**Kick-off: radio-controlled tracked toy vehicle**

Our range has no radio-controlled toy that copes with carpet, cables and garden paths. Sales wants a small tracked vehicle for children from five years, styled as an off-road patrol vehicle. It is a cheap, high-volume product: plan for 100,000 a year. Processes and suppliers are open.

**Use**
- It drives forward and back, steers, and turns on the spot.
- It reaches at least 3 km/h on a level floor and climbs a carpeted ramp of 35 degrees.
- One set of cells lasts 30 minutes of play. The supply is 6 V from replaceable household cells.
- It works indoors and on dry ground, among dust and carpet fluff. It need not be waterproof.

**Radio**
- It obeys our existing hand transmitter on 27.145 MHz, at up to 10 m.
- If the signal is lost, the drive switches off.

**Size and mass**
- It fits a carton of 210 x 135 x 100 mm inside, ready to run.
- It weighs no more than 450 g with cells.

**Rough handling**
- Whatever projects at the nose takes 69 N, pushed in or pulled out. Whatever projects at the tail takes 69 N pulled out.
- Any wheel takes 50 N from below.
- It survives the toy standard's fall of 0.85 m onto a hard floor.
- A child will hold the tracks still with the drive on. Nothing may overheat.

**Safety and looks**
- Toy safety rules apply. The cells may be reached only with a tool, and the fastener must stay with its cover.
- The main colours must survive scraping along a wall.

# The design

**What the ramp and the turn ask**

I size the drive for the full 450 g, which is 4.4 N. On 35 degrees each track pulls 4.4 × sin 35° / 2 = 1.26 N. At an effective sprocket radius of 21.5 mm that is 27 mN m. Bending the track costs perhaps 12 mN m more, an estimate to be tested, so each sprocket needs about 39 mN m.

Turning on the spot asks about the same. With up to 127 mm of track on the floor, tracks 102 mm apart and a friction of 1, each track pulls 4.4 × 127 / (4 × 102) = 1.37 N. That makes 41 mN m with the same allowance.

**Two motors, one above the other**

One motor with a steering clutch saves a motor, but turning on the spot then needs a reversing mechanism. Two brushed size 130 motors, one per track, need only gears and switching.

End to end across the hull, their 38 mm shafts take 76 mm, and covers about 6 mm more. The hull is 68 mm wide inside, so the toy would grow from 122 to 136 mm and miss the carton. Instead the motors lie one above the other, 16.4 mm apart, and face opposite ways. Both cans then share the same 25 mm of width.

**Three small gear stages**

Each motor gives 2 mN m at 11,500 rpm. I choose 46/10 × 26/11 × 28/12 = 25.4 to 1. At 85% efficiency this gives 43 mN m at 453 rpm. A turn of the sprocket moves the toy 135 mm, so it runs at 3.7 km/h.

Two stages of about 5 to 1 would save a gear on each side. With a ten-tooth pinion and module 0.5, the last wheel would be about 25 mm across. The hull's floor lies only 9.9 mm under the drive shaft, so that wheel doesn't fit. The 28-tooth wheel does, with its case.

The gears alternate between acetal and nylon. Both sides' cluster gears share two 2 mm steel pins, and the drive shafts are 3 mm steel in greased plastic bores.

**A track that tensions itself**

A linked track would need dozens of links and pins a side. I take one soft TPE loop a side, 19 mm wide with a 1.2 mm band. It is moulded 1.4% short, and that replaces a tensioner: 27 mm² × 3.6 MPa × 1.4% = 1.4 N in each run.

A rib along the inside runs between the wheel discs and keeps the track on. It is only 0.7 mm thick because it bends edgewise at each end wheel. The loop is moulded as an oval and springs back toward its moulded bends. I estimate peaks of 20 mN m twice a round.

**Wheels on posts, shafts and pins**

Each wheel has a groove round its middle, which a straight-pull mould can't form in one piece. So each is two ABS halves cemented back to back.

The six road wheels turn on posts moulded with the hull, which saves six axles. In a fall I estimate 165 N on one wheel. It acts 9.85 mm beyond the start of the post's flare, where the post is 7.9 mm thick: 165 × 9.85 / 47.6 = 34 MPa. ABS yields at 40 to 45 MPa, so this needs a drop test.

At 50 N the same post sees 10 MPa. The overhung drive shaft sees 50 × 10.25 / 2.65 = 193 MPa, and the idler's pin about 257 MPa where its grip in the hull begins.

**A nose that opens sideways**

The gearbox drops into the hull from above, but its shafts stand out 56 mm to each side, past the hull's walls. So the nose is open on each side, closed by a separate cheek that slides over the shaft. The cheek carries the outer bearing, and its spigot sits in the gearbox, so the two bearings line up.

**Cells low in the belly**

Four alkaline AA cells give 6 V. AAA cells would halve their 92 g, but hold less than half the charge and sag more on a climb. The cells lie crosswise in one layer. Two layers would lift half their mass by about 15 mm, which the toy doesn't want on a ramp.

The door has two tabs and one screw, and a nylon washer keeps the screw in the door.

**Bars made to be pulled**

The bars at nose and tail are the handles a child will find. Each has a foot 3.4 mm thick, screwed under the hull and bent up round its edge. A pull on the top tube presses the foot's heel up against the hull, which leaves about 100 N on each of the two screws.

The front foot is 33 mm wide at its weakest section: 69 × 41 / 64 = 44 MPa. ABS would be at its yield. Polycarbonate yields at about 60 MPa, so both bars are polycarbonate. A push is taken by ribs that lean on the hull.

**Colour in the plastic**

A single painted shell would scrape bare. The body is a black ABS shell with a slate ABS cage over it, each coloured right through. Only the two small roof vents are sprayed.

**Radio, fuses and leads**

One receiver board sits above the battery bay, with a bridge for each motor. Without a signal both bridges are off. The aerial is a bent brass wire inside the body, where nobody can bend it.

Resettable fuses guard each motor (0.5 A held, sure to open at 1 A) and the supply (1.5 A). A stalled motor draws 1.1 to 1.5 A. The motor leads are 26 AWG with 2 A plugs. The supply leads are 22 AWG with a 3 A plug, since two stalled motors draw 2.5 A. The motor plugs differ in size from the supply plug.

**Tooling**

At 100,000 a year all the plastic pieces that we make ourselves are injection moulded, 24 different ones. Walls are mostly 1.5 to 1.6 mm, with draft. The hull needs two side slides for the wheel posts. Contacts are stamped, and the idler pins are cold headed.

**Putting it together**

Contacts and switch go into the hull first, then the closed gearbox, the cheeks and their screws. Both sprockets are pressed on at once, so that the force passes from shaft to shaft. Board, leads, road wheels and idlers follow, and the tracks are stretched on. Then come the body with its cage, the bars, the cells and the door. Four screws from below free the body for repair.

**Check against the brief**

- **Size:** met, at about 182 x 122 x 88 mm.
- **Mass:** estimated at 400 g of the 450 g; samples are to be weighed.
- **Speed:** met by calculation, 3.7 km/h at 6 V and rated load, against 3.
- **Ramp:** to be tested. The average torque is 39 of 43 mN m, 12 of it a guess. The track's peaks briefly exceed the rating, though not the 100 mN m at stall. The grip must reach 0.7, to be tested. A long climb draws more than the 0.5 A that the motor fuse holds, and may open it, so the fuse's size must be worked out anew.
- **Steering:** to be tested. At a friction of 1 a turn on the spot takes 41 of 43 mN m. The track's peaks bring it to about 50, over the rating but under the 100 mN m at stall. Long turns may open the motor fuses too.
- **Thirty minutes:** about 0.6 A on the level uses 0.3 Ah of an AA cell's 1.5 Ah or so. Mixed play is to be tested.
- **Radio:** the drive cuts out without a signal. There is no brake, only gear friction. Obeying our 27.145 MHz transmitter, and the 10 m reach, are to be tested.
- **69 N on the bars:** the feet hold a pull in the middle by calculation, at 44 MPa in front and about 43 MPa at the rear. A top tube whose ends turn freely would see 69 × 35 / 4 / 8.4 = 72 MPa, over the 60, so the hoops must be worked out. A push at the nose, a pull at one corner, and the screws' grip in the hull are to be tested.
- **50 N on a wheel:** posts and drive shafts hold by calculation (23MnB4 yields at about 300 MPa or more). The idler's pin may not: soft C10C yields near 250 MPa, so it needs the thicker or hardened pin that the fall asks for too. The cheek's thin panel and the idler pin's seat in the hull are to be tested.
- **Fall of 0.85 m:** to be tested, the wheel posts above all. At the same 165 N a drive shaft sees 638 MPa and an idler's pin 847 MPa. Both would bend, so they must first be made thicker or of hardened steel.
- **Held tracks:** the fuses should open on fresh cells. Worn ones may give under 1 A, and the motor's heat then must be worked out; temperatures are to be tested.
- **Dust:** overlapping edges keep out coarse dirt, but the switch's slot is open and no bearing is sealed. Fluff is to be tested.
- **Cell access:** met, by one screw whose 5 mm washer can't pass the door's 2.9 mm hole.
- **Toy safety rules:** open; edges, finger gaps, materials and electrical safety are to be checked.
- **Colours:** met for body, cage and hull. The vents' silver can wear.
- **Cost:** not costed.

design.py (build123d, millimetres) builds the pieces and their assembly, and ends with product, the parts list, where each made piece names the folder of its shop programs. Its other words: bodies: what moves as one, the first standing still; joins: how the copies of a body hold; joints: a tree, each at 0 in the pose drawn; holds_by: the pair that keeps a setting, or hand, or load; stops: copies that meet at the end of a range; couples: gears, screws, belts and cables; rolls: how it runs on the floor; cables: drawn only; order: each copy with the way it comes from, and how far; show: about six seconds of the product at work; set: formed after fitting; along: threaded on before the wire is fixed; yearly: how many are made in a year; spec: the ratings, loads, sizes and flows of such a product; turn: leaves its place by turning; drives: what moves each axis. Part 1 of 2:

FILE: design.py
"""Radio-controlled tracked toy: X forward, Y to the left, Z up. A side is +1 (left) or -1 (right)."""
import functools
from math import acos, asin, atan2, cos, degrees, hypot, pi, radians, sin, sqrt, tan

from build123d import *


SIDES = (1, -1)
BASE = (Align.CENTER, Align.CENTER, Align.MIN)
DRAFT = 0.6
SLOPE = tan(radians(DRAFT))
KNURL_PRESS, GLUE_GAP = 0.05, 0.12  # on the diameter: knurled steel in plastic, and the solvent-cemented seats of the wheels
SCREW_D, PILOT, CLEAR, BOSS = 2.6, 2.1, 2.9, 5.6  # tapping screws
SEAM_GAP, RIM_GAP = 0.2, 0.25  # between the large mouldings

# Running gear. On a wheel, z runs outward from the middle of the track.
TRACK_Y, TRACK_WIDTH, BAND, TREAD = 51, 19, 1.2, 0.8
LUGS, LUG_HEIGHT, LUG_FOOT, LUG_TIP, LUG_LENGTH = 39, 3.2, 4.9, 1.7, 12
GUIDE_HEIGHT, GUIDE_THICK = 6, 0.7  # the rib along the middle of the track, braced by the lugs
TREADS, STRETCH = 40, 0.9  # the track is drawn as moulded, so much smaller round sprocket and idler than it runs, which is its tension
BOW_R = 800  # the upper run bows up
SPROCKET_R, SPROCKET_TEETH, SPROCKET_DISC_R, SPROCKET_POCKET_R = 21.5, 14, 18.7, 17.9
IDLER_R, ROAD_R = 17.8, 13.2
WHEELBASE = 127
SPROCKET = (WHEELBASE / 2, SPROCKET_R + BAND + TREAD)
IDLER = (-WHEELBASE / 2, IDLER_R + BAND + TREAD)
ROAD_PITCH, ROAD_MIDDLE, ROAD_Z = 28.6, -1, 18.4
ROAD_X = [ROAD_MIDDLE + k * ROAD_PITCH for k in (1, 0, -1)]
GROOVE, GUIDE_GROOVE = 6.5, 1.6  # half widths: the lugs pass between the idler's discs; sprocket and road wheels straddle the guide rib
HUB_END, END_PLAY = -9.6, 0.25
SHOULDER_Y = TRACK_Y + HUB_END - END_PLAY
POST_D, POST_FOOT_D, POST_ROOT = 7.6, 9.6, 33  # the posts flare into the hull
POST_TIP_D, POST_STEP, POST_END, POST_PLAY = 5.6, 2.6, 4.4, 0.13  # a road wheel's lip runs between the step and the screw
SHAFT_D, SHAFT_BORE, SHAFT_FROM, SHAFT_LENGTH = 3, 3.1, 1.2, 55  # shafts, pins and posts run greased in moulded bores, under 0.05 MPa m/s
IDLER_BORE, IDLER_PIN_LENGTH, IDLER_PIN_SEAT, KNURL = 3.2, 30, 8.4, 8

# Corners of the body, on which the tubes of the cage lie
NOSE_LOW, NOSE_HIGH = Vector(83.7, 15.8, 60.7), Vector(80, 14.8, 68.9)
PEAK, ROOF_END = Vector(18.5, 25.2, 79.6), Vector(-47.4, 26.2, 64.6)
TAIL_HIGH, TAIL_LOW = Vector(-71.4, 20.3, 45.8), Vector(-72.8, 23.6, 39.6)
SILL_FRONT, SILL_REAR = Vector(58.5, 36.1, 50.2), Vector(-55, 36.1, 36.9)
LAMP_TOP, LAMP_SIDE, CREASE_END = Vector(63.2, 29.4, 64.7), Vector(60.1, 32.7, 60.2), Vector(27, 23.8, 78.1)
PILLAR = [(18.8, 78.8), (20.6, 71.9), (46.8, 61.9), (47.5, 48.9)]  # x, z on the side
BRACES = [[(29, 68.6), (9.6, 44.5)], [(-44.4, 62), (-21, 40.9)]]
SILL_R, RAIL_R, PILLAR_R, BRACE_R, CROSS_R = 2.4, 2.25, 2.1, 1.95, 2.0
SKIRT, SHELL_WALL, CAGE_GAP, FENDER_R = 2.0, 1.5, 0.2, 3
ROOF_SINK, ROOF_PANEL = 0.6, 1.5
CAGE_SCREWS, CAGE_BOSS_TOPS = [(12, 72), (-36, 57.8)], (84, 66.3)  # x and z of the seats, z of the bosses' tops
ROOF_WINDOW = (-15, 13.5, 54, 13)  # x, y, length, width
FAIRING_FRONT, FAIRING_TOP, FAIRING_FOOT, FAIRING_LEAN = 23, [(22.6, 87.3), (8.6, 84.1)], (0.8, 74.9), 14
FAIRING_HALF, LENS_THICK = 5.6, 2.4  # half the width at the top
VENT_Y, VENT_FROM, VENT_LENGTH, VENT_WIDTH, VENT_PEGS = 13, 35.8, 24.5, 11.6, (5, 15)

# Hull
BOTTOM, END_BOTTOM, WALL, RAMP_X, STEP_X = 8.5, 12, 1.6, (44, 50), -55.2  # the belly steps up to nose and tail
FLOOR, END_FLOOR = BOTTOM + WALL, END_BOTTOM + WALL
HULL_SIDE, HULL_NOSE, HULL_TAIL = Vector(0, 35.6, 49), Vector(77.5, 0, 53), Vector(-71.5, 0, 38)
NOSE_DRAFT, TAIL_DRAFT, SIDE_DRAFT, CHIN_R = 4.5, 3, 1.2, 1.5
SEAM_FRONT, SEAM_REAR_X, SEAM_LEAN = Vector(71.2, 25.9, 53), 58.4, 4
CHEEK_TURN, QUARTER_TURN, CHEEK_LAND, SEAM_LAP, SEAM_LAP_Y = 50.5, 123, 6, 1.5, 17
CHEEK_SCREW, CHEEK_PEG = (52, 17), (53, 31)  # x, z behind the sprocket, where the cheek's arm lies on the hull
ARM_X, ARM_Y, ARM_UNDER, ARM_R, ARM_WALL = SEAM_REAR_X + 0.7, 37.2, 34.8, 3.8, 2
ARM_PEG_D, ARM_SPIGOT_D, ARM_SPIGOT_Y, LOCATE = 3.8, 4.8, 35.8, 0.06  # LOCATE: play on the diameter of pegs and spigots
LEDGE_X, LEDGE_Y, LEDGE_Z = (-44, 38), 39.5, 30
RIB_AHEAD = 1.2  # the ribs behind the wheel posts clear the contacts' tags
WELLS = [(36, 30, 45), (-59.5, 21, 35)]  # x, y, and z where the body stands
IDLER_RIBS = [(IDLER[0], 24.7, 5.4), (WELLS[1][0], 27.3, 5)]  # x, y, width: they tie the middle and the front of the idler's boss to the screw well
FRONT_BAR_SCREW, REAR_BAR_SCREW = (SPROCKET[0], 18.3), (-64.7, 11.6)
FOOT, FOOT_WEB, HEEL, KNEE_R = 3.4, 2, 2, 4.5  # a bar's foot: its thickness, that under the screw heads and at its heel

# Bars: (up the bar, across) from the foot, which lies at (x, z) and leans outward
BAR_R, BAR_FLANGE = 2.2, 3.6
BULL_PLATE, BULL_STRUT = [(0, 12.8), (33.6, 15.6), (35.6, 10)], [(1, 9), (44.5, 15.6), (44.5, 18.2), (1, 11.3)]
BULL_RIB, BAR_GUSSET = [(0, 1), (45, 1), (45, -1.5), (33, -3.2), (12, -7), (0, -7)], [(1, 3.2), (16.5, 3.2), (16.5, 4.9), (1, 4.9)]
REAR_PLATE, REAR_STRUT, REAR_RIB = [(0, 13.6), (17, 24.3)], [(1, 11), (16.5, 14), (16.5, 15.7), (1, 12.7)], [(0, 1), (17, 1), (17, -16), (0, -16)]
DASH, DASH_PITCH = (0.6, 1.8), 1.5
FRONT_BAR = dict(foot=(75.4, END_BOTTOM - 0.4), lean=28.5, hoop=[(0, 14.4), (16.5, 23), (36.8, 31.8), (45, 20.3)], screw=FRONT_BAR_SCREW, way=1,
                 knee=2.2, plan=[(80, 13), (74, 15.5), (64, 25.5), (50.5, 16)])  # knee: out of the face; plan: x, y of the foot
REAR_BAR = dict(foot=(-73, END_BOTTOM - 0.4), lean=16.5, hoop=[(0, 14.4), (20, 26.4), (27.2, 17.6)], screw=REAR_BAR_SCREW, way=-1,
                knee=1.2, plan=[(-77, 13), (-72, 16), (-65.5, 27), (-62.5, 17.6), (-55.8, 16)])  # lower part
BAR_SEATS = [(*bar["screw"], END_BOTTOM) for bar in (FRONT_BAR, REAR_BAR)]

# Battery bay for four cells, IEC R6 (AA, 14.5 x 50.5 at most)
BAY_X, CELL_PITCH, CELL_Z, CELL_LENGTH = -17.3, 14.9, FLOOR + 9.8, 50.3
BAY_LENGTH, BAY_HALF, BAY_TOP, BAY_WALL = 4 * CELL_PITCH + 0.4, 28.5, CELL_Z + 7.6, 1.5
CRADLE_Y, CRADLE_R = 20, 7.3
CELL_X = [BAY_X + (k - 1.5) * CELL_PITCH for k in range(4)]
MOUTH_LENGTH, MOUTH_HALF = BAY_LENGTH + 2 * BAY_WALL, BAY_HALF + BAY_WALL
DOOR_HINGE_X, DOOR_SCREW_X = BAY_X - MOUTH_LENGTH / 2, 19.5
DOOR_TAB_Y, DOOR_TAB, DOOR_TAB_REACH, DOOR_TAB_TOP, DOOR_SLOT_TOP = 14, 12, 4, FLOOR + 1.9, FLOOR + 2.5
DOOR_RIB, DOOR_RIB_TOP, DOOR_RIBS_Y = 1.3, CELL_Z - CRADLE_R, (2.7, 11, 17, 23)  # the inner two run on along the lug
DOOR_NECK, DOOR_NECK_TOP = 2 * DOOR_RIBS_Y[0] + DOOR_RIB + 0.8, DOOR_RIB_TOP + 0.2  # their way through the bay's wall
DOOR_GAP, DOOR_LUG, DOOR_CUP, DOOR_SEAT, DOOR_CUP_TOP = 0.3, 18, 8.2, BOTTOM + 2.3, DOOR_RIB_TOP  # the screw's head lies in a cup
KEEPER_D, KEEPER_THICK = 5, 0.5
STRIP, CONTACT_Y, CONTACT_HEIGHT, CONTACT_STEM, CONTACT_CORNER = 0.3, BAY_HALF - 0.2, 14.6, 2.2, 0.8
DIMPLE_D, DIMPLE_HEIGHT = 2.4, 0.8
TAG_WIDTH, TAG_LENGTHS, TAG_HOLE, TAG_FOLD = 2.6, {1: 3.6, 2: 2}, 1.2, 60
TAG_ROOT, TAG_BEND = BAY_TOP + BAY_WALL - CELL_Z + CONTACT_HEIGHT / 2 - 0.1, radians(TAG_FOLD) * 1.5 * STRIP
SPRING_D, SPRING_WIRE, SPRING_COILS, SPRING_FREE = 5.2, 0.5, 3.5, 9
SPRING_FITTED = round(2 * (CONTACT_Y - STRIP) - DIMPLE_HEIGHT - CELL_LENGTH, 2)
PLUS_SIDES = (-1, 1, -1, 1)

# Switch and board
SWITCH_X, SWITCH_Z, SWITCH_HOLES, SWITCH_TRAVEL = -58.8, END_FLOOR + 4.8, 15, 3
BOARD_X, BOARD_Z, BOARD_SIZE, BOARD_THICK = -21, BAY_TOP + 8.7, (52, 38, 1.5), 1.6  # length, width, corner radius
BOARD_HOLES, BOARD_RESTS = [(-22, -15), (22, 15)], [(-23, 16), (23, -16)]
SOCKETS = {"J1": (-22, 4), "J2": (22, 4.5), "J3": (22, -4.5)}  # supply, right motor, left motor
JST_XH = dict(pitch=2.5, socket=(5.75, 7.4, 7), top=9.8)  # the supply's connector; top: of the plug
JST_PH = dict(pitch=2, socket=(4.5, 5.9, 6), top=8)  # the motors'
SERIES = {"J1": JST_XH, "J2": JST_PH, "J3": JST_PH}
SUPPLY_WIRE_D, MOTOR_WIRE_D = 1.4, 1.1  # 22 and 26 AWG
AERIAL_D, AERIAL_BEND, AERIAL_PAD, AERIAL_Y, AERIAL_Z = 0.8, 2, (-14.5, 16), 30.8, 41.6
AERIAL_PATH = [(BOARD_X + AERIAL_PAD[0], AERIAL_PAD[1], BOARD_Z - 1), (BOARD_X + AERIAL_PAD[0], AERIAL_PAD[1], AERIAL_Z),
               (BOARD_X + AERIAL_PAD[0], AERIAL_Y, AERIAL_Z), (8.5, AERIAL_Y, AERIAL_Z), (8.5, -AERIAL_Y, AERIAL_Z), (-36, -AERIAL_Y, AERIAL_Z)]

# Gearbox. In its own frame x runs from the drive shaft to the motors, and z outward from the middle of the toy.
# With the play of all bores and seats taken up a mesh opens by 0.17, and its contact ratio is still 1.2.
MODULE, SHIFT, BACKLASH = 0.5, 0.3, 0.04  # the play of the bores adds to the backlash
SMALL_TOOTH, LARGE_TOOTH, PINION_ADDENDUM = (1.2, 1.2), (0.9, 1.5), 1.1  # addendum and dedendum in modules; the motor's pinion has to pass the seat of the motor's boss
PINION_TEETH, FIRST_TEETH, SECOND_TEETH, OUTPUT_TEETH = 10, (46, 11), (26, 12), 28
STAGES = [(PINION_TEETH, FIRST_TEETH[0]), (FIRST_TEETH[1], SECOND_TEETH[0]), (SECOND_TEETH[1], OUTPUT_TEETH)]
CENTRES = [MODULE * (a + b) / 2 for a, b in STAGES]
TRAIN_ANGLE = 155
SECOND_U = CENTRES[2]
FIRST_U = SECOND_U + CENTRES[1]
MOTOR_W = 8.2
MOTOR_U = FIRST_U + sqrt(CENTRES[0] ** 2 - MOTOR_W ** 2)
MOTOR_FACE, MOTOR_TAG, MOTOR_TAG_END = 12.5, (4.6, 6), -30
MOTOR_BOSS, MOTOR_REAR_BOSS, MOTOR_SHAFT, MOTOR_STUB = (6.15, 1.7), (10, 2.3), 9.4, 3.6  # FA-130 outline: diameter and length; the shaft's length in front and behind
CASE_IN, CASE_OUT, CASE_WALL, CASE_VENT = 12.6, 15, 1.4, (10, 8.5)
TUBE_END, TUBE_D, SPIGOT_D, SPIGOT_FROM = 21, 8.8, 6.3, 17.8  # the cheek's spigot sits in the tube, which lines up the shaft's two bearings
EARS, EAR_D = [(6.5, -10.3), (44.5, 8)], 6
CAP_IN, CAP_FLANGE, CAP_PEGS, CAP_PEG_D = 19.1, 1.6, [(3.6, 6), (38.6, 8.1)], 2.2
PIN_D, PIN_BORE, FIRST_PIN, SECOND_PIN = 2, 2.1, 46, 26
PINION_Z, PINION_FACE, PINION_END = 15.3, 4, 1
PINION_BORE = MOTOR_FACE + MOTOR_SHAFT - PINION_Z
MOUNT_X, MOUNT_Y, MOUNT_Z, MOUNT_THICK = 10.6, 10, BAY_TOP + 8.2, 2


# ---------------------------------------------------------------- helpers

def axle(x, z, side, y=0, angle=0):
    """A place on a cross axis: z points outward on that side, and x stands at the angle from forward toward up."""
    return Pos(x, side * y, z) * Rot(-90 * side, 0, 0) * Rot(0, 0, -side * angle)


def on_train(side, u=0, w=0, z=0):
    return axle(*SPROCKET, side, angle=TRAIN_ANGLE) * Pos(u, w, z)


def across(p):
    return Vector(p.X, -p.Y, p.Z)


def turned(points):
    """The solid of an (r, z) profile about Z."""
    with BuildPart() as solid:
        with BuildSketch(Plane.XZ):
            Polygon(*points, align=None)
        revolve(axis=Axis.Z)
    return solid.part


def peg(d, z0, z1, draft=DRAFT):
    """A drafted round, d across at z0 and narrowing toward z1."""
    return turned([(0, z0), (d / 2, z0), (d / 2 - abs(z1 - z0) * tan(radians(draft)), z1), (0, z1)])


def pilot_hole(z0, z1, d=PILOT):
    """A cored hole for a tapping screw, with its lead-in at z0."""
    way = 1 if z1 > z0 else -1
    return turned([(0, z0), (d / 2 + 0.3, z0), (d / 2, z0 + 0.4 * way), (d / 2 - abs(z1 - z0) * SLOPE, z1), (0, z1)])


def slab(points, half):
    """An (x, z) outline drawn across the toy."""
    with BuildPart() as solid:
        with BuildSketch(Plane.XZ):
            Polygon(*points, align=None)
        extrude(amount=half, both=True)
    return solid.part


def block(x, y, length, width, z0, z1, draft=DRAFT):
    """A drafted rectangle, full size at z0."""
    less = 2 * abs(z1 - z0) * tan(radians(draft))
    rims = [Wire.make_rect(length - d, width - d, Plane((x, y, z))) for d, z in ((0, z0), (less, z1))]
    return Solid.make_loft(rims, ruled=True)


def tube(points, r, bend, close=False):
    with BuildPart() as solid:
        with BuildLine() as path:
            FilletPolyline(*points, radius=bend, close=close) if len(points) > 2 else Line(*points)
        line = path.wire()
        with BuildSketch(Plane(line @ 0, z_dir=line % 0)):
            Circle(r)
        sweep(path=line)
    return solid.part


def facet(a, b, c=None):
    """The plane through three corners, or through two and across the toy; it faces outward."""
    normal = (b - a).cross(c - a if c else Vector(0, 1, 0)).normalized()
    return Plane(a, z_dir=normal if normal.dot(a - Vector(0, 0, 45)) > 0 else -normal)


def wall_plane(point, turn, draft):
    """An upright face that looks along the angle turn in plan and leans out by the draft."""
    t, d = radians(turn), radians(draft)
    return Plane(point, z_dir=(cos(t) * cos(d), sin(t) * cos(d), -sin(d)))


def trimmed(solid, planes, inset):
    """What lies behind the planes and their mirror images, by the inset."""
    with BuildPart() as form:
        add(solid)
        for plane in planes:
            split(bisect_by=plane.offset(-inset), keep=Keep.BOTTOM)
            if abs(plane.z_dir.Y) > 0.01:
                split(bisect_by=Plane(across(plane.origin), z_dir=across(plane.z_dir)).offset(-inset), keep=Keep.BOTTOM)
    return form.part


# ---------------------------------------------------------------- body

SIDE_FACE, SCREEN_FACE = facet(PEAK, SILL_FRONT, SILL_REAR), facet(NOSE_HIGH, PEAK)
ROOF = Plane((PEAK.X, 0, PEAK.Z), x_dir=(ROOF_END.X - PEAK.X, 0, ROOF_END.Z - PEAK.Z), z_dir=facet(PEAK, ROOF_END).z_dir).offset(-ROOF_SINK)
ROOF_LENGTH = hypot(PEAK.X - ROOF_END.X, PEAK.Z - ROOF_END.Z)
PANEL_TOP = 0.4  # above the shell's roof
BODY_FACES = [facet(NOSE_LOW, NOSE_HIGH), SCREEN_FACE, facet(ROOF_END, TAIL_HIGH), facet(TAIL_HIGH, TAIL_LOW), SIDE_FACE,
              facet(ROOF_END, SILL_REAR, TAIL_LOW), facet(NOSE_LOW, LAMP_TOP, SILL_FRONT), facet(NOSE_HIGH, PEAK, LAMP_TOP),
              facet(LAMP_TOP, LAMP_SIDE, CREASE_END)]


def on_side(x, z, side=1):
    o, n = SIDE_FACE.origin, SIDE_FACE.z_dir
    return Vector(x, side * (o.Y - (n.X * (x - o.X) + n.Z * (z - o.Z)) / n.Y), z)


@functools.cache
def body_form(inset=0.0, roof_drop=0.0):
    """The faceted wedge, running on below the sill."""
    return trimmed(Solid.make_box(220, 120, 70, Plane((-105, -60, 25))), [*BODY_FACES, ROOF.offset(-roof_drop)], inset)


def below_rim(drop=0.0):
    """All that lies under the lower edge of the body."""
    line = [(p.X, p.Z - SKIRT - drop) for p in (TAIL_LOW, SILL_REAR, SILL_FRONT, NOSE_LOW)]
    return slab([(-130, line[0][1]), *line, (140, line[-1][1]), (140, -30), (-130, -30)], 90)


def roof_panel(grow, z0, z1):
    """The panel between rails and cross tubes, with upright edges."""
    edge = [(0.9 - grow, PEAK.Y - 1.3 + grow), (ROOF_LENGTH - 1.8 + grow, ROOF_END.Y - 1.3 + grow)]
    corners = [ROOF.from_local_coords((u, w, z0)) for u, w in [*edge, *((u, -w) for u, w in edge[::-1])]]
    return Solid.extrude(Face(Wire.make_polygon(corners)), (0, 0, (z1 - z0) / ROOF.z_dir.Z))


def shell_cups(grow=0.0):
    return [Pos(x, 0) * peg(BOSS + 0.5 + 2 * grow, seat - grow, 85, -1) for x, seat in CAGE_SCREWS]


def make_body_shell():
    pocket = PANEL_TOP - ROOF_PANEL - CAGE_GAP
    with BuildPart() as inside:  # posts and screw cups
        for x, y, z in WELLS:
            for side in SIDES:
                with Locations((x, side * y)):
                    add(peg(BOSS - 0.3, z, 80, -DRAFT))
        x, y, z = WELLS[0]
        for side in SIDES:
            add(block(x, side * (y + 4), 2.4, 6, z + 3, 70, -DRAFT))
        add(shell_cups(SHELL_WALL))
        add(body_form(0.7, -pocket), mode=Mode.INTERSECT)
    with BuildPart() as shell:
        add(trimmed(body_form(), [wall_plane(SILL_REAR, 90, 0)], -0.3))
        lamps = [shell.vertices().sort_by_distance(p)[0] for corner in (LAMP_TOP, LAMP_SIDE) for p in (corner, across(corner))]
        fillet([e for e in shell.edges() if any(v in lamps for v in e.vertices())], FENDER_R)  # the creases round the lamp faces are blended
        add(body_form(SHELL_WALL, -pocket), mode=Mode.SUBTRACT)
        add(below_rim(), mode=Mode.SUBTRACT)
        add(inside.part)
        add(roof_panel(RIM_GAP, pocket, 3), mode=Mode.SUBTRACT)
        add(shell_cups(), mode=Mode.SUBTRACT)
        x, y, length, width = ROOF_WINDOW
        add([block(x, side * y, length, width, 56, 85, 0) for side in SIDES], mode=Mode.SUBTRACT)
        with Locations(*[(x, 0, seat) for x, seat in CAGE_SCREWS]):
            Cylinder(CLEAR / 2, 6, mode=Mode.SUBTRACT)
        for (x, y, z), depth in zip(WELLS, (16, 17)):
            with Locations((x, y), (x, -y)):
                add(pilot_hole(z, z + depth), mode=Mode.SUBTRACT)
    return shell.part


def fairing_form(inset=0.0, front=FAIRING_FRONT):
    """The housing behind the beacon."""
    nose, back = (Vector(x, 0, z) for x, z in FAIRING_TOP)
    foot = Vector(FAIRING_FOOT[0], 0, FAIRING_FOOT[1])
    flank = wall_plane(nose + Vector(0, FAIRING_HALF, 0), 90, -FAIRING_LEAN)
    tail = Plane(back, z_dir=(foot.Z - back.Z, 0, back.X - foot.X))
    form = trimmed(Solid.make_box(50, 30, 24, Plane((-15, -15, 70))), [facet(nose, back), tail, flank], inset)
    return trimmed(form, [lens_joint(front - FAIRING_FRONT)], 0)


def lens_joint(ahead=0.0):
    return wall_plane(Vector(FAIRING_FRONT + ahead, 0, PEAK.Z), 0, -3)


def cage_tubes():
    sill = [NOSE_LOW, SILL_FRONT, SILL_REAR, TAIL_LOW]
    rail = [NOSE_LOW + Vector(-0.4, -0.4, 0), NOSE_HIGH, PEAK, ROOF_END, TAIL_HIGH]
    with BuildPart() as tubes:
        add(tube([*sill, *map(across, sill[::-1])], SILL_R, 4, close=True))
        add(tube([*rail, *map(across, rail[::-1])], RAIL_R, 3))
        for side in SIDES:
            add(tube([on_side(x, z, side) for x, z in PILLAR], PILLAR_R, 2.8))
            front, rear = ([on_side(x, z, side) for x, z in brace] for brace in BRACES)
            add(tube(front, BRACE_R, 0))
            add(tube([Vector(ROOF_END.X + 0.6, side * ROOF_END.Y, ROOF_END.Z - 0.4), *rear], BRACE_R, 4))
            for a, b in zip(sill, [*sill[1:-1], TAIL_LOW + (SILL_REAR - TAIL_LOW) * 0.1]):  # the sill's top runs out into the body
                a, b = (Vector(p.X, side * p.Y, p.Z) for p in (a, b))
                rise = (a - b).cross(Vector(0, 1, 0)).normalized() * (SILL_R - 0.02)
                add(Solid.extrude(Face(Wire.make_polygon([a, b, b + rise, a + rise])), Vector(0, -2.1 * side, 0) + rise * 0.32))
        for end in (PEAK + Vector(0.2, -0.2, -0.4), ROOF_END + Vector(0.8, -0.2, -0.4)):
            add(tube([end, across(end)], CROSS_R, 0))
    return tubes.part


def vent_place(side):
    return Pos(ROOF.from_local_coords((VENT_FROM, side * VENT_Y, PANEL_TOP)))


VENT_SEAT = Plane((0, 0, 0), x_dir=ROOF.x_dir, z_dir=ROOF.z_dir)


def make_cage():
    with BuildPart() as cage:
        add(cage_tubes())
        add(fairing_form())
        add(body_form(-CAGE_GAP), mode=Mode.SUBTRACT)
        add(roof_panel(0, PANEL_TOP - ROOF_PANEL, PANEL_TOP))
        add(fairing_form(1.4, FAIRING_FRONT + 2), mode=Mode.SUBTRACT)
        for (x, seat), top in zip(CAGE_SCREWS, CAGE_BOSS_TOPS):  # screw bosses
            with Locations((x, 0)):
                add(trimmed(peg(BOSS - 0.2, seat, top + 2, -DRAFT), [Plane((0, 0, top), z_dir=ROOF.z_dir)], 0))
                add(pilot_hole(seat, top - 1.2), mode=Mode.SUBTRACT)
        for side in SIDES:
            with Locations(*[vent_place(side).position + ROOF.x_dir * u for u in VENT_PEGS]):
                Cylinder(1.4, 6, mode=Mode.SUBTRACT)
    return cage.part


def make_beacon():
    with BuildPart() as lens:
        add(fairing_form(0, FAIRING_FRONT + LENS_THICK))
        chamfer(lens.faces().sort_by(Axis.X)[-1].edges().sort_by(Axis.Z)[1:], 0.5)
        split(bisect_by=lens_joint(0.05), keep=Keep.TOP)
        add(trimmed(fairing_form(1.5, FAIRING_FRONT + 1), [Plane((FAIRING_FRONT - 2, 0, 0), z_dir=(-1, 0, 0))], 0))  # spigot
        split(bisect_by=SCREEN_FACE.offset(0.25), keep=Keep.TOP)
        add(Pos(FAIRING_FRONT - 3, 0, 82.2) * Rot(0, 90, 0) * block(0, 0, 3.2, 7, 0, 3.8, 2), mode=Mode.SUBTRACT)
    return lens.part


def make_vent():
    """A wedge that thins toward the rear, with a mouth in front and two cross ribs."""
    top = Plane((0, 0, 2.2), z_dir=(0.055, 0, 1))
    with BuildPart() as wedge:
        add(trimmed(block(VENT_LENGTH / 2, 0, VENT_LENGTH, VENT_WIDTH, 0, 2.4, 24), [top], 0))
        fillet(wedge.faces().sort_by(Axis.Z)[-1].edges().sort_by(SortBy.LENGTH)[-2:], 1)
        for k in (1, 2):
            add(trimmed(block(k * VENT_LENGTH / 3, 0, 1.2, VENT_WIDTH + 0.5, 0, 2.4, 10), [top], -0.2))
        with Locations((0, 0, 0.9)):
            Box(2.8, VENT_WIDTH - 3, 2, align=BASE, mode=Mode.SUBTRACT)
    with BuildPart() as vent:
        add(VENT_SEAT.location * wedge.part)
        with Locations(*[ROOF.x_dir * u for u in VENT_PEGS]):  # pegs
            add(peg(2.6, 0.5, -2.6))
    return vent.part


# ---------------------------------------------------------------- hull

HULL_FACES = [wall_plane(HULL_SIDE, 90, SIDE_DRAFT), wall_plane(SEAM_FRONT, CHEEK_TURN, NOSE_DRAFT), wall_plane(HULL_TAIL, 180, TAIL_DRAFT),
              wall_plane(Vector(HULL_TAIL.X, 23.8, HULL_TAIL.Z), QUARTER_TURN, 2)]


@functools.cache
def hull_form(inset=0.0):
    """The tub, running on above its rim. The nose flares out under the body."""
    belly, low = (z + min(inset, WALL) for z in (BOTTOM, END_BOTTOM))
    x, z = HULL_NOSE.X - inset, HULL_NOSE.Z - 1 + inset / 3
    with BuildPart() as tub:
        with BuildSketch(Plane.XZ) as profile:
            Polygon((-90, low), (STEP_X + inset - 0.4, low), (STEP_X + inset, belly), (RAMP_X[0] - inset / 4, belly), (RAMP_X[1] - inset / 4, low), (x - (z - low) * tan(radians(NOSE_DRAFT)), low),
                    (x, z), (x + 6, z + 9), (x + 6, 70), (-90, 70), align=None)
            fillet(profile.vertices().sort_by_distance((x, z))[0], 6 + inset)
        extrude(amount=45, both=True)
    with BuildPart() as form:
        add(trimmed(tub.part, HULL_FACES, inset))
        if inset < 2:
            corners = [e for e in form.edges() if abs(e.center().X) > 68 and abs(e.center().Y) > 10 and low + 1 < e.center().Z < 69]
            fillet(corners, 3.6 - inset)
        if inset <= 0:
            fillet([e for e in form.edges() if e.center().X > SEAM_REAR_X and abs(e.center().Z - low) < 0.01], CHIN_R - inset)
    return form.part


def cheek_gap(grow=0.0):
    """The opening between the two seams of the nose."""
    lean = tan(radians(SEAM_LEAN))
    front = [(SEAM_FRONT.X + grow + (z - SEAM_FRONT.Z) * lean, z) for z in (END_FLOOR, 68)]
    return slab([(SEAM_REAR_X - grow + 0.4, END_FLOOR), *front, (SEAM_REAR_X - grow - 0.2, 68)], 44)


def seam_lap():
    """The strip inside the hull on which the front edge of each cheek lies"""
    with BuildPart() as lap:
        add(hull_form(WALL + SEAM_GAP / 2))
        add(hull_form(1) - cheek_gap())
        add([hull_form(WALL + 1.3), cheek_gap(-SEAM_LAP), block(HULL_NOSE.X, 0, 40, 2 * SEAM_LAP_Y, END_BOTTOM, 70, -DRAFT)], mode=Mode.SUBTRACT)
        add(below_rim(1.2), mode=Mode.INTERSECT)
        split(bisect_by=Plane.YZ.offset(SPROCKET[0]), keep=Keep.TOP)
    return lap.part


def wheel_post():
    """In a drop a wheel takes up to 165 N: 35 MPa where the flare begins, and less at its root."""
    r, tip, step, end, foot = POST_D / 2, POST_TIP_D / 2, TRACK_Y + POST_STEP - END_PLAY, TRACK_Y + POST_END, POST_FOOT_D / 2
    return turned([(0, POST_ROOT), (foot, POST_ROOT), (foot - 0.05, HULL_SIDE.Y), (r + (step - SHOULDER_Y) * SLOPE, SHOULDER_Y), (r, step - 0.4), (r - 0.4, step),
                   (tip + 0.02, step), (tip, end - 0.3), (tip - 0.3, end), (0, end)])


def bay_form(grow=0.0):
    return block(BAY_X, 0, BAY_LENGTH + 2 * grow, 2 * (BAY_HALF + grow), FLOOR, BAY_TOP + grow)


def well_form(x, z, grow=0.0):
    return peg(6.4 + 2 * grow, (BOTTOM if x > STEP_X else END_BOTTOM) + min(grow, 0.8), z - WALL + grow)


CONTACTS = [(1, (CELL_X[0] + CELL_X[1]) / 2, 2), (1, (CELL_X[2] + CELL_X[3]) / 2, 2), (-1, BAY_X, 2), (-1, CELL_X[0], 1), (-1, CELL_X[3], 1)]  # side, x, cells


def make_hull():
    with BuildPart() as holders:  # the contacts slide in behind these ribs
        for side, ends in ((1, (-2, 0, 2)), (-1, (-2, -1, 1, 2))):
            for k in ends:
                add(block(BAY_X + k * CELL_PITCH, side * BAY_HALF, CONTACT_STEM, 2, BAY_TOP + 0.5, FLOOR, 0.5))
                add(block(BAY_X + k * CELL_PITCH, side * (CONTACT_Y - 1.05), CONTACT_STEM + 2.2, 1.2, BAY_TOP + 0.5, FLOOR + 4, 0.5))
        for side in SIDES:  # cradles for the cells
            add(block(BAY_X, side * CRADLE_Y, BAY_LENGTH + 2, 1.2, BAY_TOP + 0.5, CELL_Z + 2.2))
        with Locations(*[axle(x, CELL_Z, 1) for x in CELL_X]):
            Cylinder(CRADLE_R, 2 * CRADLE_Y + 4, mode=Mode.SUBTRACT)
        add(bay_form(0.7), mode=Mode.INTERSECT)
    with BuildPart() as hull:
        add(hull_form())
        for side in SIDES:
            for x in ROAD_X:  # wheel posts
                with Locations(axle(x, ROAD_Z, side)):
                    add(wheel_post())
                    add(block(0, -side * (LEDGE_Z - ROAD_Z + 3) / 2, 1.3, LEDGE_Z - ROAD_Z - 3, POST_ROOT, LEDGE_Y - 0.6, 1))
            with Locations(axle(sum(LEDGE_X) / 2, LEDGE_Z, side)):
                add(block(0, 0, LEDGE_X[1] - LEDGE_X[0], 1.8, POST_ROOT, LEDGE_Y, 1))
            with Locations(axle(*IDLER, side)):
                add(peg(8.2, 22, SHOULDER_Y, 1))
            for place, d, end in ((CHEEK_PEG, ARM_PEG_D, ARM_Y), (CHEEK_SCREW, ARM_SPIGOT_D, ARM_SPIGOT_Y)):  # they place the cheek
                with Locations(axle(*place, side)):
                    add([peg(d, end - 0.3, POST_ROOT, 0), peg(d, end - 0.3, end, 45)])
        add(hull_form(WALL), mode=Mode.SUBTRACT)
        add(below_rim(RIM_GAP), mode=Mode.INTERSECT)
        add(cheek_gap(), mode=Mode.SUBTRACT)

        add(seam_lap())
        add(bay_form(BAY_WALL))
        add(block(BAY_X, 0, MOUTH_LENGTH + 3, 2 * MOUTH_HALF + 3, FLOOR - 0.5, FLOOR + WALL))
        add(block(DOOR_SCREW_X - 1, 0, DOOR_CUP + 7, DOOR_LUG + 3.6, FLOOR - 0.5, FLOOR + WALL))
        with Locations((DOOR_SCREW_X, 0)):
            add([peg(DOOR_CUP + 3.4, FLOOR, DOOR_CUP_TOP + KEEPER_THICK + 1.2), peg(BOSS, FLOOR, DOOR_CUP_TOP + 8.2)])
        add(block(DOOR_SCREW_X - 4, 0, 6, DOOR_NECK + 2.8, FLOOR, DOOR_CUP_TOP + KEEPER_THICK + 1.2))
        for side in SIDES:
            for x in ROAD_X:  # ribs behind the wheel posts; the rear two tie into the bay and carry the aerial
                add(block(x + RIB_AHEAD, side * 31.3, 1.7, 5.4, FLOOR - 0.5, LEDGE_Z + 1))
            for x in ROAD_X[1:]:
                add(block(x + RIB_AHEAD, side * AERIAL_Y, 1.2, 4, LEDGE_Z, AERIAL_Z + 2))
                add(block(x + RIB_AHEAD, side * AERIAL_Y, 3, AERIAL_D + 0.2, AERIAL_Z - AERIAL_D / 2, AERIAL_Z + 2, -2), mode=Mode.SUBTRACT)
            for x, y, width in IDLER_RIBS:
                add(block(x, side * y, 1.4, width, END_FLOOR - 0.5, IDLER[1] + 7))
            for x, y, z in WELLS:
                with Locations((x, side * y)):
                    add(well_form(x, z, WALL - 0.2))
                    add(peg(8.4, z - 0.5, z + 1))
            x, y, z = WELLS[0]
            add(block(x, side * (y + 3.5), 6, 2.2, FLOOR - 0.5, z - 1))
            with Locations((FRONT_BAR_SCREW[0], side * FRONT_BAR_SCREW[1])):  # the gearbox lies on these two until the cheeks hold it
                add(peg(BOSS, END_FLOOR - 0.5, SPROCKET[1] - TUBE_D / 2))
                add(block(4.8, 0, 5.6, 1.2, END_FLOOR - 0.5, END_FLOOR + 4))
            with BuildSketch(Plane.XZ.offset(-side * (HULL_SIDE.Y - 2))):  # boss of the cheek's screw
                x, z = CHEEK_SCREW
                with Locations(CHEEK_SCREW):
                    Circle(BOSS / 2 - 0.1)
                Polygon((x - BOSS / 2, END_FLOOR - 0.5), (x + BOSS / 2, END_FLOOR - 0.5), (x + BOSS / 2 - 0.1, z), (x - BOSS / 2 + 0.1, z), align=None)
            extrude(amount=6.6, dir=(0, -side, 0))
            with Locations((REAR_BAR_SCREW[0], side * REAR_BAR_SCREW[1])):
                add(peg(BOSS, END_FLOOR - 0.5, END_BOTTOM + 8.3))
            with Locations((SWITCH_X, side * SWITCH_HOLES / 2)):
                add(peg(4.4, END_FLOOR - 0.5, SWITCH_Z))
            with Locations((MOUNT_X, side * MOUNT_Y)):
                add(peg(BOSS, BAY_TOP + 1, MOUNT_Z))
        with Locations(*[(BOARD_X + x, y) for x, y in BOARD_HOLES]):
            add(peg(BOSS, BAY_TOP + 1, BOARD_Z))
        with Locations(*[(BOARD_X + x, y) for x, y in BOARD_RESTS]):
            add(peg(2.6, BAY_TOP + 1, BOARD_Z))

        add(bay_form(), mode=Mode.SUBTRACT)
        add(holders.part)
        add(block(BAY_X, 0, MOUTH_LENGTH, 2 * MOUTH_HALF, BOTTOM, FLOOR, 0), mode=Mode.SUBTRACT)
        add(block(DOOR_SCREW_X - 2, 0, DOOR_CUP + 5 + 2 * DOOR_GAP, DOOR_LUG + 2 * DOOR_GAP, BOTTOM, FLOOR, 0), mode=Mode.SUBTRACT)
        with Locations((DOOR_SCREW_X, 0)):
            seat = DOOR_CUP_TOP + KEEPER_THICK
            add([peg(DOOR_CUP + 2 * DOOR_GAP, FLOOR, DOOR_CUP_TOP, 2), peg(KEEPER_D + 0.4, DOOR_CUP_TOP, seat), pilot_hole(seat, seat + 6.5)], mode=Mode.SUBTRACT)
        add(block(DOOR_SCREW_X - 5, 0, 5, DOOR_NECK, FLOOR - 0.1, DOOR_NECK_TOP), mode=Mode.SUBTRACT)
        add(block(SWITCH_X, 0, 3.8, 4.2 + SWITCH_TRAVEL, END_BOTTOM, END_FLOOR, 0), mode=Mode.SUBTRACT)
        for side, x, _ in CONTACTS:
            add(block(x, side * (BAY_HALF - 0.75), TAG_WIDTH + 0.6, 1.2, BAY_TOP - 0.5, BAY_TOP + 2, 0), mode=Mode.SUBTRACT)
        with Locations(*[(BOARD_X + x, y) for x, y in BOARD_HOLES]):
            add(pilot_hole(BOARD_Z, BAY_TOP + BAY_WALL), mode=Mode.SUBTRACT)
        for side in SIDES:
            add(block(DOOR_HINGE_X - 1, side * DOOR_TAB_Y, 2 * DOOR_TAB_REACH - 1.2, DOOR_TAB + 2 * DOOR_GAP, FLOOR, DOOR_SLOT_TOP, 0), mode=Mode.SUBTRACT)
            for x, y, z in WELLS:
                with Locations((x, side * y)):
                    add(well_form(x, z), mode=Mode.SUBTRACT)
                    add(peg(BOSS + 0.5, z + 1, z, 15), mode=Mode.SUBTRACT)
                    add(peg(CLEAR, z - 3, z + 1, 0), mode=Mode.SUBTRACT)
            for x, y, z in BAR_SEATS:
                with Locations((x, side * y)):
                    add(pilot_hole(z, z + 7.2), mode=Mode.SUBTRACT)
            with Locations((SWITCH_X, side * SWITCH_HOLES / 2)):
                add(pilot_hole(SWITCH_Z, END_FLOOR - 0.3, 1.6), mode=Mode.SUBTRACT)
            with Locations((MOUNT_X, side * MOUNT_Y)):
                add(pilot_hole(MOUNT_Z, BAY_TOP + BAY_WALL), mode=Mode.SUBTRACT)
            with Locations(axle(*CHEEK_SCREW, side)):
                add(pilot_hole(ARM_SPIGOT_Y, ARM_Y - 9), mode=Mode.SUBTRACT)
            with Locations(*[axle(x, ROAD_Z, side) for x in ROAD_X]):
                add(pilot_hole(TRACK_Y + POST_END, POST_ROOT + 4), mode=Mode.SUBTRACT)
            with Locations(axle(*IDLER, side)):
                add(seat_for_knurl(SHOULDER_Y, TRACK_Y + IDLER_PIN_SEAT - IDLER_PIN_LENGTH), mode=Mode.SUBTRACT)  # its floor sets the idler's end play
    return hull.part


def seat_for_knurl(z0, z1):
    """A drafted guide from z0, then the straight grip that ends at z1."""
    r, way = (SHAFT_D - KNURL_PRESS) / 2, 1 if z1 > z0 else -1
    grip = z1 - way * KNURL
    guide = r + 0.06 + abs(grip - z0) * SLOPE
    return turned([(0, z0), (guide + 0.3, z0), (guide, z0 + 0.3 * way), (r + 0.06, grip - 0.3 * way), (r, grip), (r, z1), (0, z1)])


def cheek_arm():
    """It lies on the hull's side behind the sprocket, and a drafted wall joins it to panel and bearing"""
    x, z0, z1 = ARM_X + ARM_WALL, END_FLOOR + SEAM_GAP, CHEEK_PEG[1] + ARM_R
    with BuildPart() as arm:
        with BuildSketch(Plane.XZ.offset(-ARM_Y)) as plate:
            Polygon((x, z0), (x, z1), (CHEEK_PEG[0] - ARM_R, z1), (CHEEK_SCREW[0] - ARM_R, z0), align=None)
            fillet(plate.vertices().sort_by(Axis.X)[:2], ARM_R - 0.8)
        extrude(amount=ARM_Y - ARM_UNDER)
        with Locations(axle(x - ARM_WALL, (z0 + z1) / 2, 1)):
            add(block(0, 0, 2 * ARM_WALL, z1 - z0, ARM_Y - 1, TUBE_END, -DRAFT))
        add([hull_form() - cheek_gap(), hull_form(WALL / 2)], mode=Mode.SUBTRACT)
        with Locations(axle(*CHEEK_PEG, 1)):
            add(peg(ARM_PEG_D + LOCATE, POST_ROOT, ARM_Y, 0), mode=Mode.SUBTRACT)
        with Locations(axle(*CHEEK_SCREW, 1)):
            add([peg(ARM_SPIGOT_D + LOCATE, POST_ROOT, ARM_SPIGOT_Y, 0), peg(CLEAR, POST_ROOT, ARM_Y, 0)], mode=Mode.SUBTRACT)
    return arm.part


def under_arm():
    """The room between the arm and the hull."""
    with BuildPart() as room:
        with BuildSketch(Plane.XY.offset(END_FLOOR)):
            Polygon((ARM_X, ARM_UNDER), (ARM_X + 10 * SLOPE, ARM_UNDER - 10), (RAMP_X[0], ARM_UNDER - 10), (RAMP_X[0], ARM_UNDER), align=None)
        extrude(amount=CHEEK_PEG[1] + ARM_R + SEAM_GAP - END_FLOOR)
    return room.part


def make_left_cheek():
    """Closes the nose beside the gearbox and carries the outer bearing of the drive shaft. It is pegged and screwed to the hull, and its spigot holds the gearbox."""
    land, r, place = SHOULDER_Y - CHEEK_LAND, SPIGOT_D / 2, axle(*SPROCKET, 1)  # the shaft bears next to the sprocket
    spigot = turned([(0, SPIGOT_FROM), (r - 0.4, SPIGOT_FROM), (r - 0.03, SPIGOT_FROM + 0.4), (r, TUBE_END), (3.5, ARM_UNDER), (0, ARM_UNDER)])
    with BuildPart() as cheek:
        add(hull_form())
        add(hull_form(WALL), mode=Mode.SUBTRACT)
        add(cheek_gap(-SEAM_GAP), mode=Mode.INTERSECT)
        add(below_rim(RIM_GAP), mode=Mode.INTERSECT)
        split(bisect_by=Plane.XZ, keep=Keep.BOTTOM)
        add(cheek_arm())
        add(under_arm(), mode=Mode.SUBTRACT)
        add(place * spigot & hull_form(WALL / 2))
        add(place * peg(6.4, SHOULDER_Y, TUBE_END, -1) - hull_form(WALL / 2))
        with Locations(place):
            add([bearing_bore(SPIGOT_FROM, SHOULDER_Y, SHAFT_BORE, 0.4), peg(SHAFT_BORE + 2 * SLOPE * (land - SPIGOT_FROM), SPIGOT_FROM, land)], mode=Mode.SUBTRACT)
    return cheek.part


def make_right_cheek():
    with BuildPart() as cheek:
        add(make_left_cheek())
        mirror(about=Plane.XZ, mode=Mode.REPLACE)
    return cheek.part


def bearing_bore(z0, z1, d, lead=0.3, land=0):
    """A bore with a lead-in at each end. A long one is straight over the land in its middle, and drafted from there both ways."""
    run = (z1 - z0 - land) / 2 if land else lead
    mouth = d / 2 + (run - lead) * SLOPE
    middle = [(d / 2, z0 + run), (d / 2, z1 - run)] if land else []
    return turned([(0, z0), (mouth + lead, z0), (mouth, z0 + lead), *middle, (mouth, z1 - lead), (mouth + lead, z1), (0, z1)])


def make_door():
    """The cells lie on its ribs. If it takes all their 0.77 J in a fall from 0.85 m it bows by 6 mm, which draws the tabs out by 1.5 mm of their 4."""
    with BuildPart() as door:
        with BuildSketch(Plane.XY.offset(BOTTOM)):
            with Locations((BAY_X, 0)):
                RectangleRounded(MOUTH_LENGTH - 2 * DOOR_GAP, 2 * (MOUTH_HALF - DOOR_GAP), 0.8)
            with Locations((DOOR_SCREW_X - 2, 0)):
                RectangleRounded(DOOR_CUP + 5, DOOR_LUG, 1.5)
        extrude(amount=WALL - 0.1)  # the screw clamps the cup alone
        for side in SIDES:
            add(block(DOOR_HINGE_X + (3 - DOOR_TAB_REACH) / 2, side * DOOR_TAB_Y, DOOR_TAB_REACH + 3, DOOR_TAB, FLOOR + 0.1, DOOR_TAB_TOP, 0))
            add(block(DOOR_HINGE_X + (3 + DOOR_GAP) / 2, side * DOOR_TAB_Y, 3 - DOOR_GAP, DOOR_TAB, FLOOR - 0.5, FLOOR + 0.5, 0))
            for y in DOOR_RIBS_Y:
                x0, x1 = BAY_X - BAY_LENGTH / 2 + 0.8, DOOR_SCREW_X - 1 if y < DOOR_CUP / 2 else BAY_X + BAY_LENGTH / 2 - 0.8
                add(block((x0 + x1) / 2, side * y, x1 - x0, DOOR_RIB, FLOOR - 0.5, DOOR_RIB_TOP))
        with Locations((DOOR_SCREW_X, 0)):
            add(peg(DOOR_CUP, FLOOR - 0.5, DOOR_CUP_TOP, 2))
            add([peg(BOSS, BOTTOM, DOOR_SEAT, 2), peg(CLEAR, BOTTOM, DOOR_CUP_TOP, 0)], mode=Mode.SUBTRACT)
        with Locations(*[(BAY_X + MOUTH_LENGTH / 2 - 5 - 2.5 * k, 0, BOTTOM) for k in range(4)]):  # thumb grip
            Box(1.1, 16, 0.7, mode=Mode.SUBTRACT)
    return door.part


# ---------------------------------------------------------------- bars

def bar_plane(bar):
    """x runs up the bar, z out of its face."""
    lean, way = radians(bar["lean"]), bar["way"]
    return Plane((bar["foot"][0], 0, bar["foot"][1]), x_dir=(way * sin(lean), 0, cos(lean)), z_dir=(way * cos(lean), 0, -sin(lean)))


def both_sides(half):
    return [*half, *((u, -v) for u, v in half[::-1])]


def bar_foot(bar):
    """It is screwed under the hull and bends up round the hull's edge. A pull on the hoop presses its heel up"""
    plane, x, way, low = bar_plane(bar), bar["screw"][0], bar["way"], END_BOTTOM - FOOT
    heel, face = bar["plan"][-1][0], plane.from_local_coords((0, 0, bar["knee"]))
    knee = face + plane.x_dir * ((low - face.Z) / plane.x_dir.Z)
    upper = [plane.from_local_coords((u, 0, n)) for u, n in ((2.6, bar["knee"]), (4, 0), (2, -5))]
    with BuildPart() as foot:
        with BuildSketch(Plane.XZ) as section:
            Polygon((heel, END_BOTTOM), (heel + way * 0.2, END_BOTTOM - HEEL), (x - way * 3, low), *((p.X, p.Z) for p in (knee, *upper)), align=None)
            fillet(section.vertices().sort_by_distance((knee.X, knee.Z))[0], KNEE_R)
        extrude(amount=30, both=True)
        with BuildSketch() as plan:
            Polygon(*both_sides(bar["plan"]), align=None)
            fillet([v for v in plan.vertices() if abs(v.Y) > 20], 2.5)
        extrude(amount=30, dir=(0, 0, 1), mode=Mode.INTERSECT)
        with Locations(*[(x, side * (bar["hoop"][0][1] + 10), END_BOTTOM) for side in SIDES]):  # above its seat it ends in the tubes
            Box(50, 20, 10, align=BASE, mode=Mode.SUBTRACT)
    return foot.part


def bar_screw_holes(bar, reach=FOOT + 1):
    """The pins that core them draw along the bar, so they lean with it"""
    (x, y), holes = bar["screw"], []
    for d, top, depth in ((CLEAR, END_BOTTOM, FOOT_WEB), (BOSS - 0.2, END_BOTTOM - FOOT_WEB, FOOT - FOOT_WEB)):
        run = depth * tan(radians(bar["lean"]))
        with BuildSketch(Plane.XY.offset(top)) as mouths:
            with Locations(*[(x + bar["way"] * run / 2, side * y) for side in SIDES]):
                SlotCenterToCenter(run, d)
        holes += [Solid.extrude(mouth, bar_plane(bar).x_dir * -reach) for mouth in mouths.sketch.faces()]
    return holes


def bar_frame(bar):
    """The tube hoop with its inner flange and its foot."""
    plane = bar_plane(bar)
    hoop = [plane.from_local_coords((u, v, 0)) for u, v in both_sides(bar["hoop"])]
    leg = Vector(-bar["way"] * 7, 0, 1)
    with BuildPart() as frame:
        add(tube([hoop[0] + leg, *hoop, hoop[-1] + leg], BAR_R, 3))
        with BuildSketch(plane.offset(-0.6)):
            Polygon(*both_sides([(4, bar["hoop"][0][1] + 2.2), *bar["hoop"][1:]]), align=None)
            offset(amount=-0.6, kind=Kind.INTERSECTION)
            offset(amount=-BAR_FLANGE, kind=Kind.INTERSECTION, mode=Mode.SUBTRACT)
        extrude(amount=1.2)
        add(bar_foot(bar))
        add(hull_form(), mode=Mode.SUBTRACT)
        add(bar_screw_holes(bar), mode=Mode.SUBTRACT)
    return frame.part


def bar_ribs(bar, strut, back):
    """Four ribs behind a bar, which grow out of its foot and lean on the hull when it is pushed. strut: (up, across); back: (up, out of the face)"""
    plane = bar_plane(bar)
    with BuildPart() as ribs:
        with BuildSketch(plane.offset(0.7)) as roots:
            for side in SIDES:
                for root in (strut, BAR_GUSSET):
                    Polygon(*[(u, side * v) for u, v in root][::side], align=None)
        extrude(roots.sketch, amount=17, dir=-plane.z_dir, taper=1)
        add(slab([(p.X, p.Z) for p in (plane.from_local_coords((u, 0, n)) for u, n in back)], 40), mode=Mode.INTERSECT)
        add(hull_form(-SEAM_GAP / 2), mode=Mode.SUBTRACT)
    return ribs.part


def make_bull_bar():
    plane = bar_plane(FRONT_BAR)
    with BuildPart() as bar:
        add(bar_frame(FRONT_BAR))
        with BuildSketch(plane.offset(-0.9)):
            Polygon(*both_sides(BULL_PLATE), align=None)
        extrude(amount=1.9)
        add(bar_ribs(FRONT_BAR, BULL_STRUT, BULL_RIB))  # above the plate they are the struts of the top tube
        with BuildSketch(plane.offset(1)):  # chequer pattern
            for row, turn in enumerate((45, -45)):
                grid = [(k * DASH_PITCH, j * DASH_PITCH) for k in range(4 - row, 23, 2) for j in range(row - 10, 11, 2)]
                with Locations(*[(u, v) for u, v in grid if abs(v) < 11.2 + 0.09 * u]):
                    Rectangle(*DASH, rotation=turn)
        extrude(amount=0.25)
    return bar.part


def finger_notch():  # room for a finger at the switch
    return block(SWITCH_X + 2, 0, 16, 14, END_BOTTOM - FOOT, END_BOTTOM, 0)


def make_rear_bar():
    with BuildPart() as bar:
        add(bar_frame(REAR_BAR))
        with BuildSketch(bar_plane(REAR_BAR).offset(-0.8)):
            Polygon(*both_sides(REAR_PLATE), align=None)
        extrude(amount=1.6)
        add(bar_ribs(REAR_BAR, REAR_STRUT, REAR_RIB))
        add(finger_notch(), mode=Mode.SUBTRACT)
    return bar.part

# ---------------------------------------------------------------- wheels and track

def wheel_trim(floor, bolt_r, bolt_d, ring_r, ring_z):
    """Imitation bolts in a scalloped plate on the dish's floor [(r, z), (r, z)], and the toothed ring on the hub."""
    (r0, z0), (r1, z1) = floor
    bolt_z = z0 + (z1 - z0) * (bolt_r - r0) / (r1 - r0)
    with BuildPart() as trim:
        with BuildSketch(Plane.XY.offset(z0 - 1)):
            Circle(bolt_r)
            with PolarLocations(bolt_r, SPROCKET_TEETH):
                Circle(bolt_d * 0.88, mode=Mode.SUBTRACT)
        extrude(amount=4)
        add(turned([(r0 - 0.3, z0 - 0.5), (r1, z1 - 0.5), (r1, z1 + 0.45), (r0 - 0.3, z0 + 0.45)]), mode=Mode.INTERSECT)
        with PolarLocations(bolt_r, SPROCKET_TEETH):
            add(peg(bolt_d, bolt_z - 0.6, bolt_z + 0.7, 6))
        with BuildSketch(Plane.XY.offset(ring_z - 0.3)):
            Circle(ring_r[1])
            with PolarLocations(ring_r[1] + 0.25, SPROCKET_TEETH):
                Circle(ring_r[1] * 0.13, mode=Mode.SUBTRACT)
            Circle(ring_r[0], mode=Mode.SUBTRACT)
        extrude(amount=0.9)
    return trim.part


SPROCKET_TOOTH, SPROCKET_WEB = [(17.3, 2.5), (SPROCKET_R + 0.2, 1.25)], 4.4


def sprocket_teeth():
    with BuildSketch(Plane.XY.offset(GROOVE)) as teeth:
        with PolarLocations(0, SPROCKET_TEETH):
            Polygon(*both_sides([(u, -v) for u, v in SPROCKET_TOOTH]), align=None)
        Circle(SPROCKET_R, mode=Mode.INTERSECT)
    return teeth.sketch


def sprocket_face():
    """One dished face with its ring of teeth, from the groove for the guide rib outward."""
    floor = [(7.5, 5.9), (13.5, 7.7)]
    with BuildPart() as face:
        add(turned([(0, 7.1), (4, 7.1), (4.5, 7.6), (7.2, 7.6), *floor, (14.2, 9.7), (16.4, 9.7), (SPROCKET_DISC_R - 0.1, 8.3), (SPROCKET_DISC_R, GROOVE),
                    (SPROCKET_POCKET_R, GROOVE), (SPROCKET_POCKET_R - 0.1, GUIDE_GROOVE), (16.5, GUIDE_GROOVE), (16.4, 7.6), (15.4, 7.6), (14.8, 6.4), (7.5, SPROCKET_WEB), (0, SPROCKET_WEB)]))
        extrude(sprocket_teeth(), amount=8 - GROOVE, dir=(0, 0, 1), taper=1)
        extrude(sprocket_teeth(), amount=GROOVE - GUIDE_GROOVE, dir=(0, 0, -1), taper=DRAFT)
        add(turned([(SPROCKET_R - 1.5, GUIDE_GROOVE), (SPROCKET_R + 1, GUIDE_GROOVE), (SPROCKET_R + 1, GUIDE_GROOVE + 1.2)]), mode=Mode.SUBTRACT)  # leads the rib in
        add(wheel_trim(floor, 11.6, 2.2, (4.7, 6.4), 7.6))
    return face.part


def keyed_hub(d):
    """The outer half's hub, with the flat that clocks and drives the inner half."""
    with BuildPart() as hub:
        add(peg(d, 4.5, HUB_END))
        split(bisect_by=Plane((d / 2 - 0.7, 0, 4.5), z_dir=(1, 0, -SLOPE)), keep=Keep.BOTTOM)
    return hub.part


def make_sprocket_outer():
    with BuildPart() as half:
        add(sprocket_face())
        with BuildSketch(Plane.XZ):  # domed centre
            with BuildLine():
                Polyline((3.4, 7.1), (0, 7.1), (0, 8.3))
                RadiusArc((0, 8.3), (3.4, 7.1), 5.5)
            make_face()
        revolve(axis=Axis.Z)
        add(keyed_hub(7.6))
        chamfer(half.faces().sort_by(Axis.Z)[0].edges(), 0.3)
        add(seat_for_knurl(HUB_END, SHAFT_FROM + SHAFT_LENGTH - TRACK_Y), mode=Mode.SUBTRACT)
    return half.part


def make_sprocket_inner():
    with BuildPart() as half:
        add(sprocket_face())
        add(peg(10.4, 4.5, -SPROCKET_WEB))  # its end meets the outer half
        add(keyed_hub(7.6 + GLUE_GAP).mirror(Plane.XY), mode=Mode.SUBTRACT)
        add(peg(8.4, -SPROCKET_WEB, 0.4 - SPROCKET_WEB, 45), mode=Mode.SUBTRACT)
    return half.part


IDLER_FLOOR = [(6, 7.3), (10.4, 8.2)]
IDLER_FACE = [(5.8, 8.5), *IDLER_FLOOR, (10.9, 10), (14.8, 10), (IDLER_R - 0.4, 8.8), (IDLER_R - 0.06, 8.1), (IDLER_R, GROOVE),
              (16.3, GROOVE), (16.2, 7.6), (14.4, 8.4), (12.2, 8.4), (11.6, 6.8), (6, 5.8)]
SLEEVE_Z = 1  # where an inner disc meets the shoulder of the outer one


def hub_taper(r, z):
    return r - (SLEEVE_Z - z) * SLOPE


def make_idler_outer():
    seat = IDLER_PIN_SEAT - END_PLAY
    with BuildPart() as half:
        add(turned([(0, seat), (3.1, seat), (3.2, 8.5), *IDLER_FACE, (4.5, 5.8), (4.4, SLEEVE_Z), (3.3, SLEEVE_Z),
                    (hub_taper(3.3, HUB_END + 0.3), HUB_END + 0.3), (2.9, HUB_END), (0, HUB_END)]))
        add(wheel_trim(IDLER_FLOOR, 9, 1.6, (3.4, 5), 8.5))
        add(bearing_bore(HUB_END, seat, IDLER_BORE, land=6), mode=Mode.SUBTRACT)
    return half.part


def make_idler_inner():
    bore = 3.3 + GLUE_GAP / 2
    with BuildPart() as half:
        add(turned([(hub_taper(bore, -8.5), 8.5), *IDLER_FACE, (4.7, 5.8), (4.6, -SLEEVE_Z), (bore + 0.3, -SLEEVE_Z), (hub_taper(bore, SLEEVE_Z - 0.3), 0.3 - SLEEVE_Z)]))
    return half.part


ROAD_HUB = 5.2
ROAD_RIM = [(ROAD_R - 0.04, 4.7), (ROAD_R, GUIDE_GROOVE + 0.6), (ROAD_R - 0.7, GUIDE_GROOVE)]  # it runs on the lugs' tips, beside the guide rib


def make_road_wheel_outer():
    seat, lip, bore = POST_END - END_PLAY, POST_TIP_D / 2 + 0.2, POST_D / 2 + POST_PLAY
    with BuildPart() as half:
        add(turned([(lip, seat), (3.9, seat), (4, 6.5), (4.3, 6.9), (4.9, 6.9), (5.2, 6.5), (10.9, 4.8), (11.3, 4.8), (11.5, 5.4), (12.3, 5.4), (12.45, 5),
                    (ROAD_R - 0.3, 5), *ROAD_RIM, (11.5, GUIDE_GROOVE), (11.3, 3.3), (10.6, 3.4), (ROAD_HUB + 1, 4.7), (ROAD_HUB + 0.9, SLEEVE_Z), (ROAD_HUB, SLEEVE_Z),
                    (hub_taper(ROAD_HUB, HUB_END + 0.3), HUB_END + 0.3), (ROAD_HUB - 0.4, HUB_END), (bore + 0.4, HUB_END),
                    (bore + (POST_STEP - HUB_END) * SLOPE, HUB_END + 0.3), (bore, POST_STEP), (lip, POST_STEP)]))
    return half.part


def make_road_wheel_inner():
    bore = ROAD_HUB + GLUE_GAP / 2
    with BuildPart() as half:
        add(turned([(hub_taper(bore, -5.4), 5.4), (bore + 1.1, 5.4), (bore + 1.3, 3.1), (11.5, 3.1), (11.7, 5.4), (ROAD_R - 0.6, 5.4), *ROAD_RIM,
                    (bore + 1.3, GUIDE_GROOVE), (bore + 1.2, -SLEEVE_Z), (bore + 0.3, -SLEEVE_Z), (hub_taper(bore, SLEEVE_Z - 0.3), 0.3 - SLEEVE_Z)]))
    return half.part
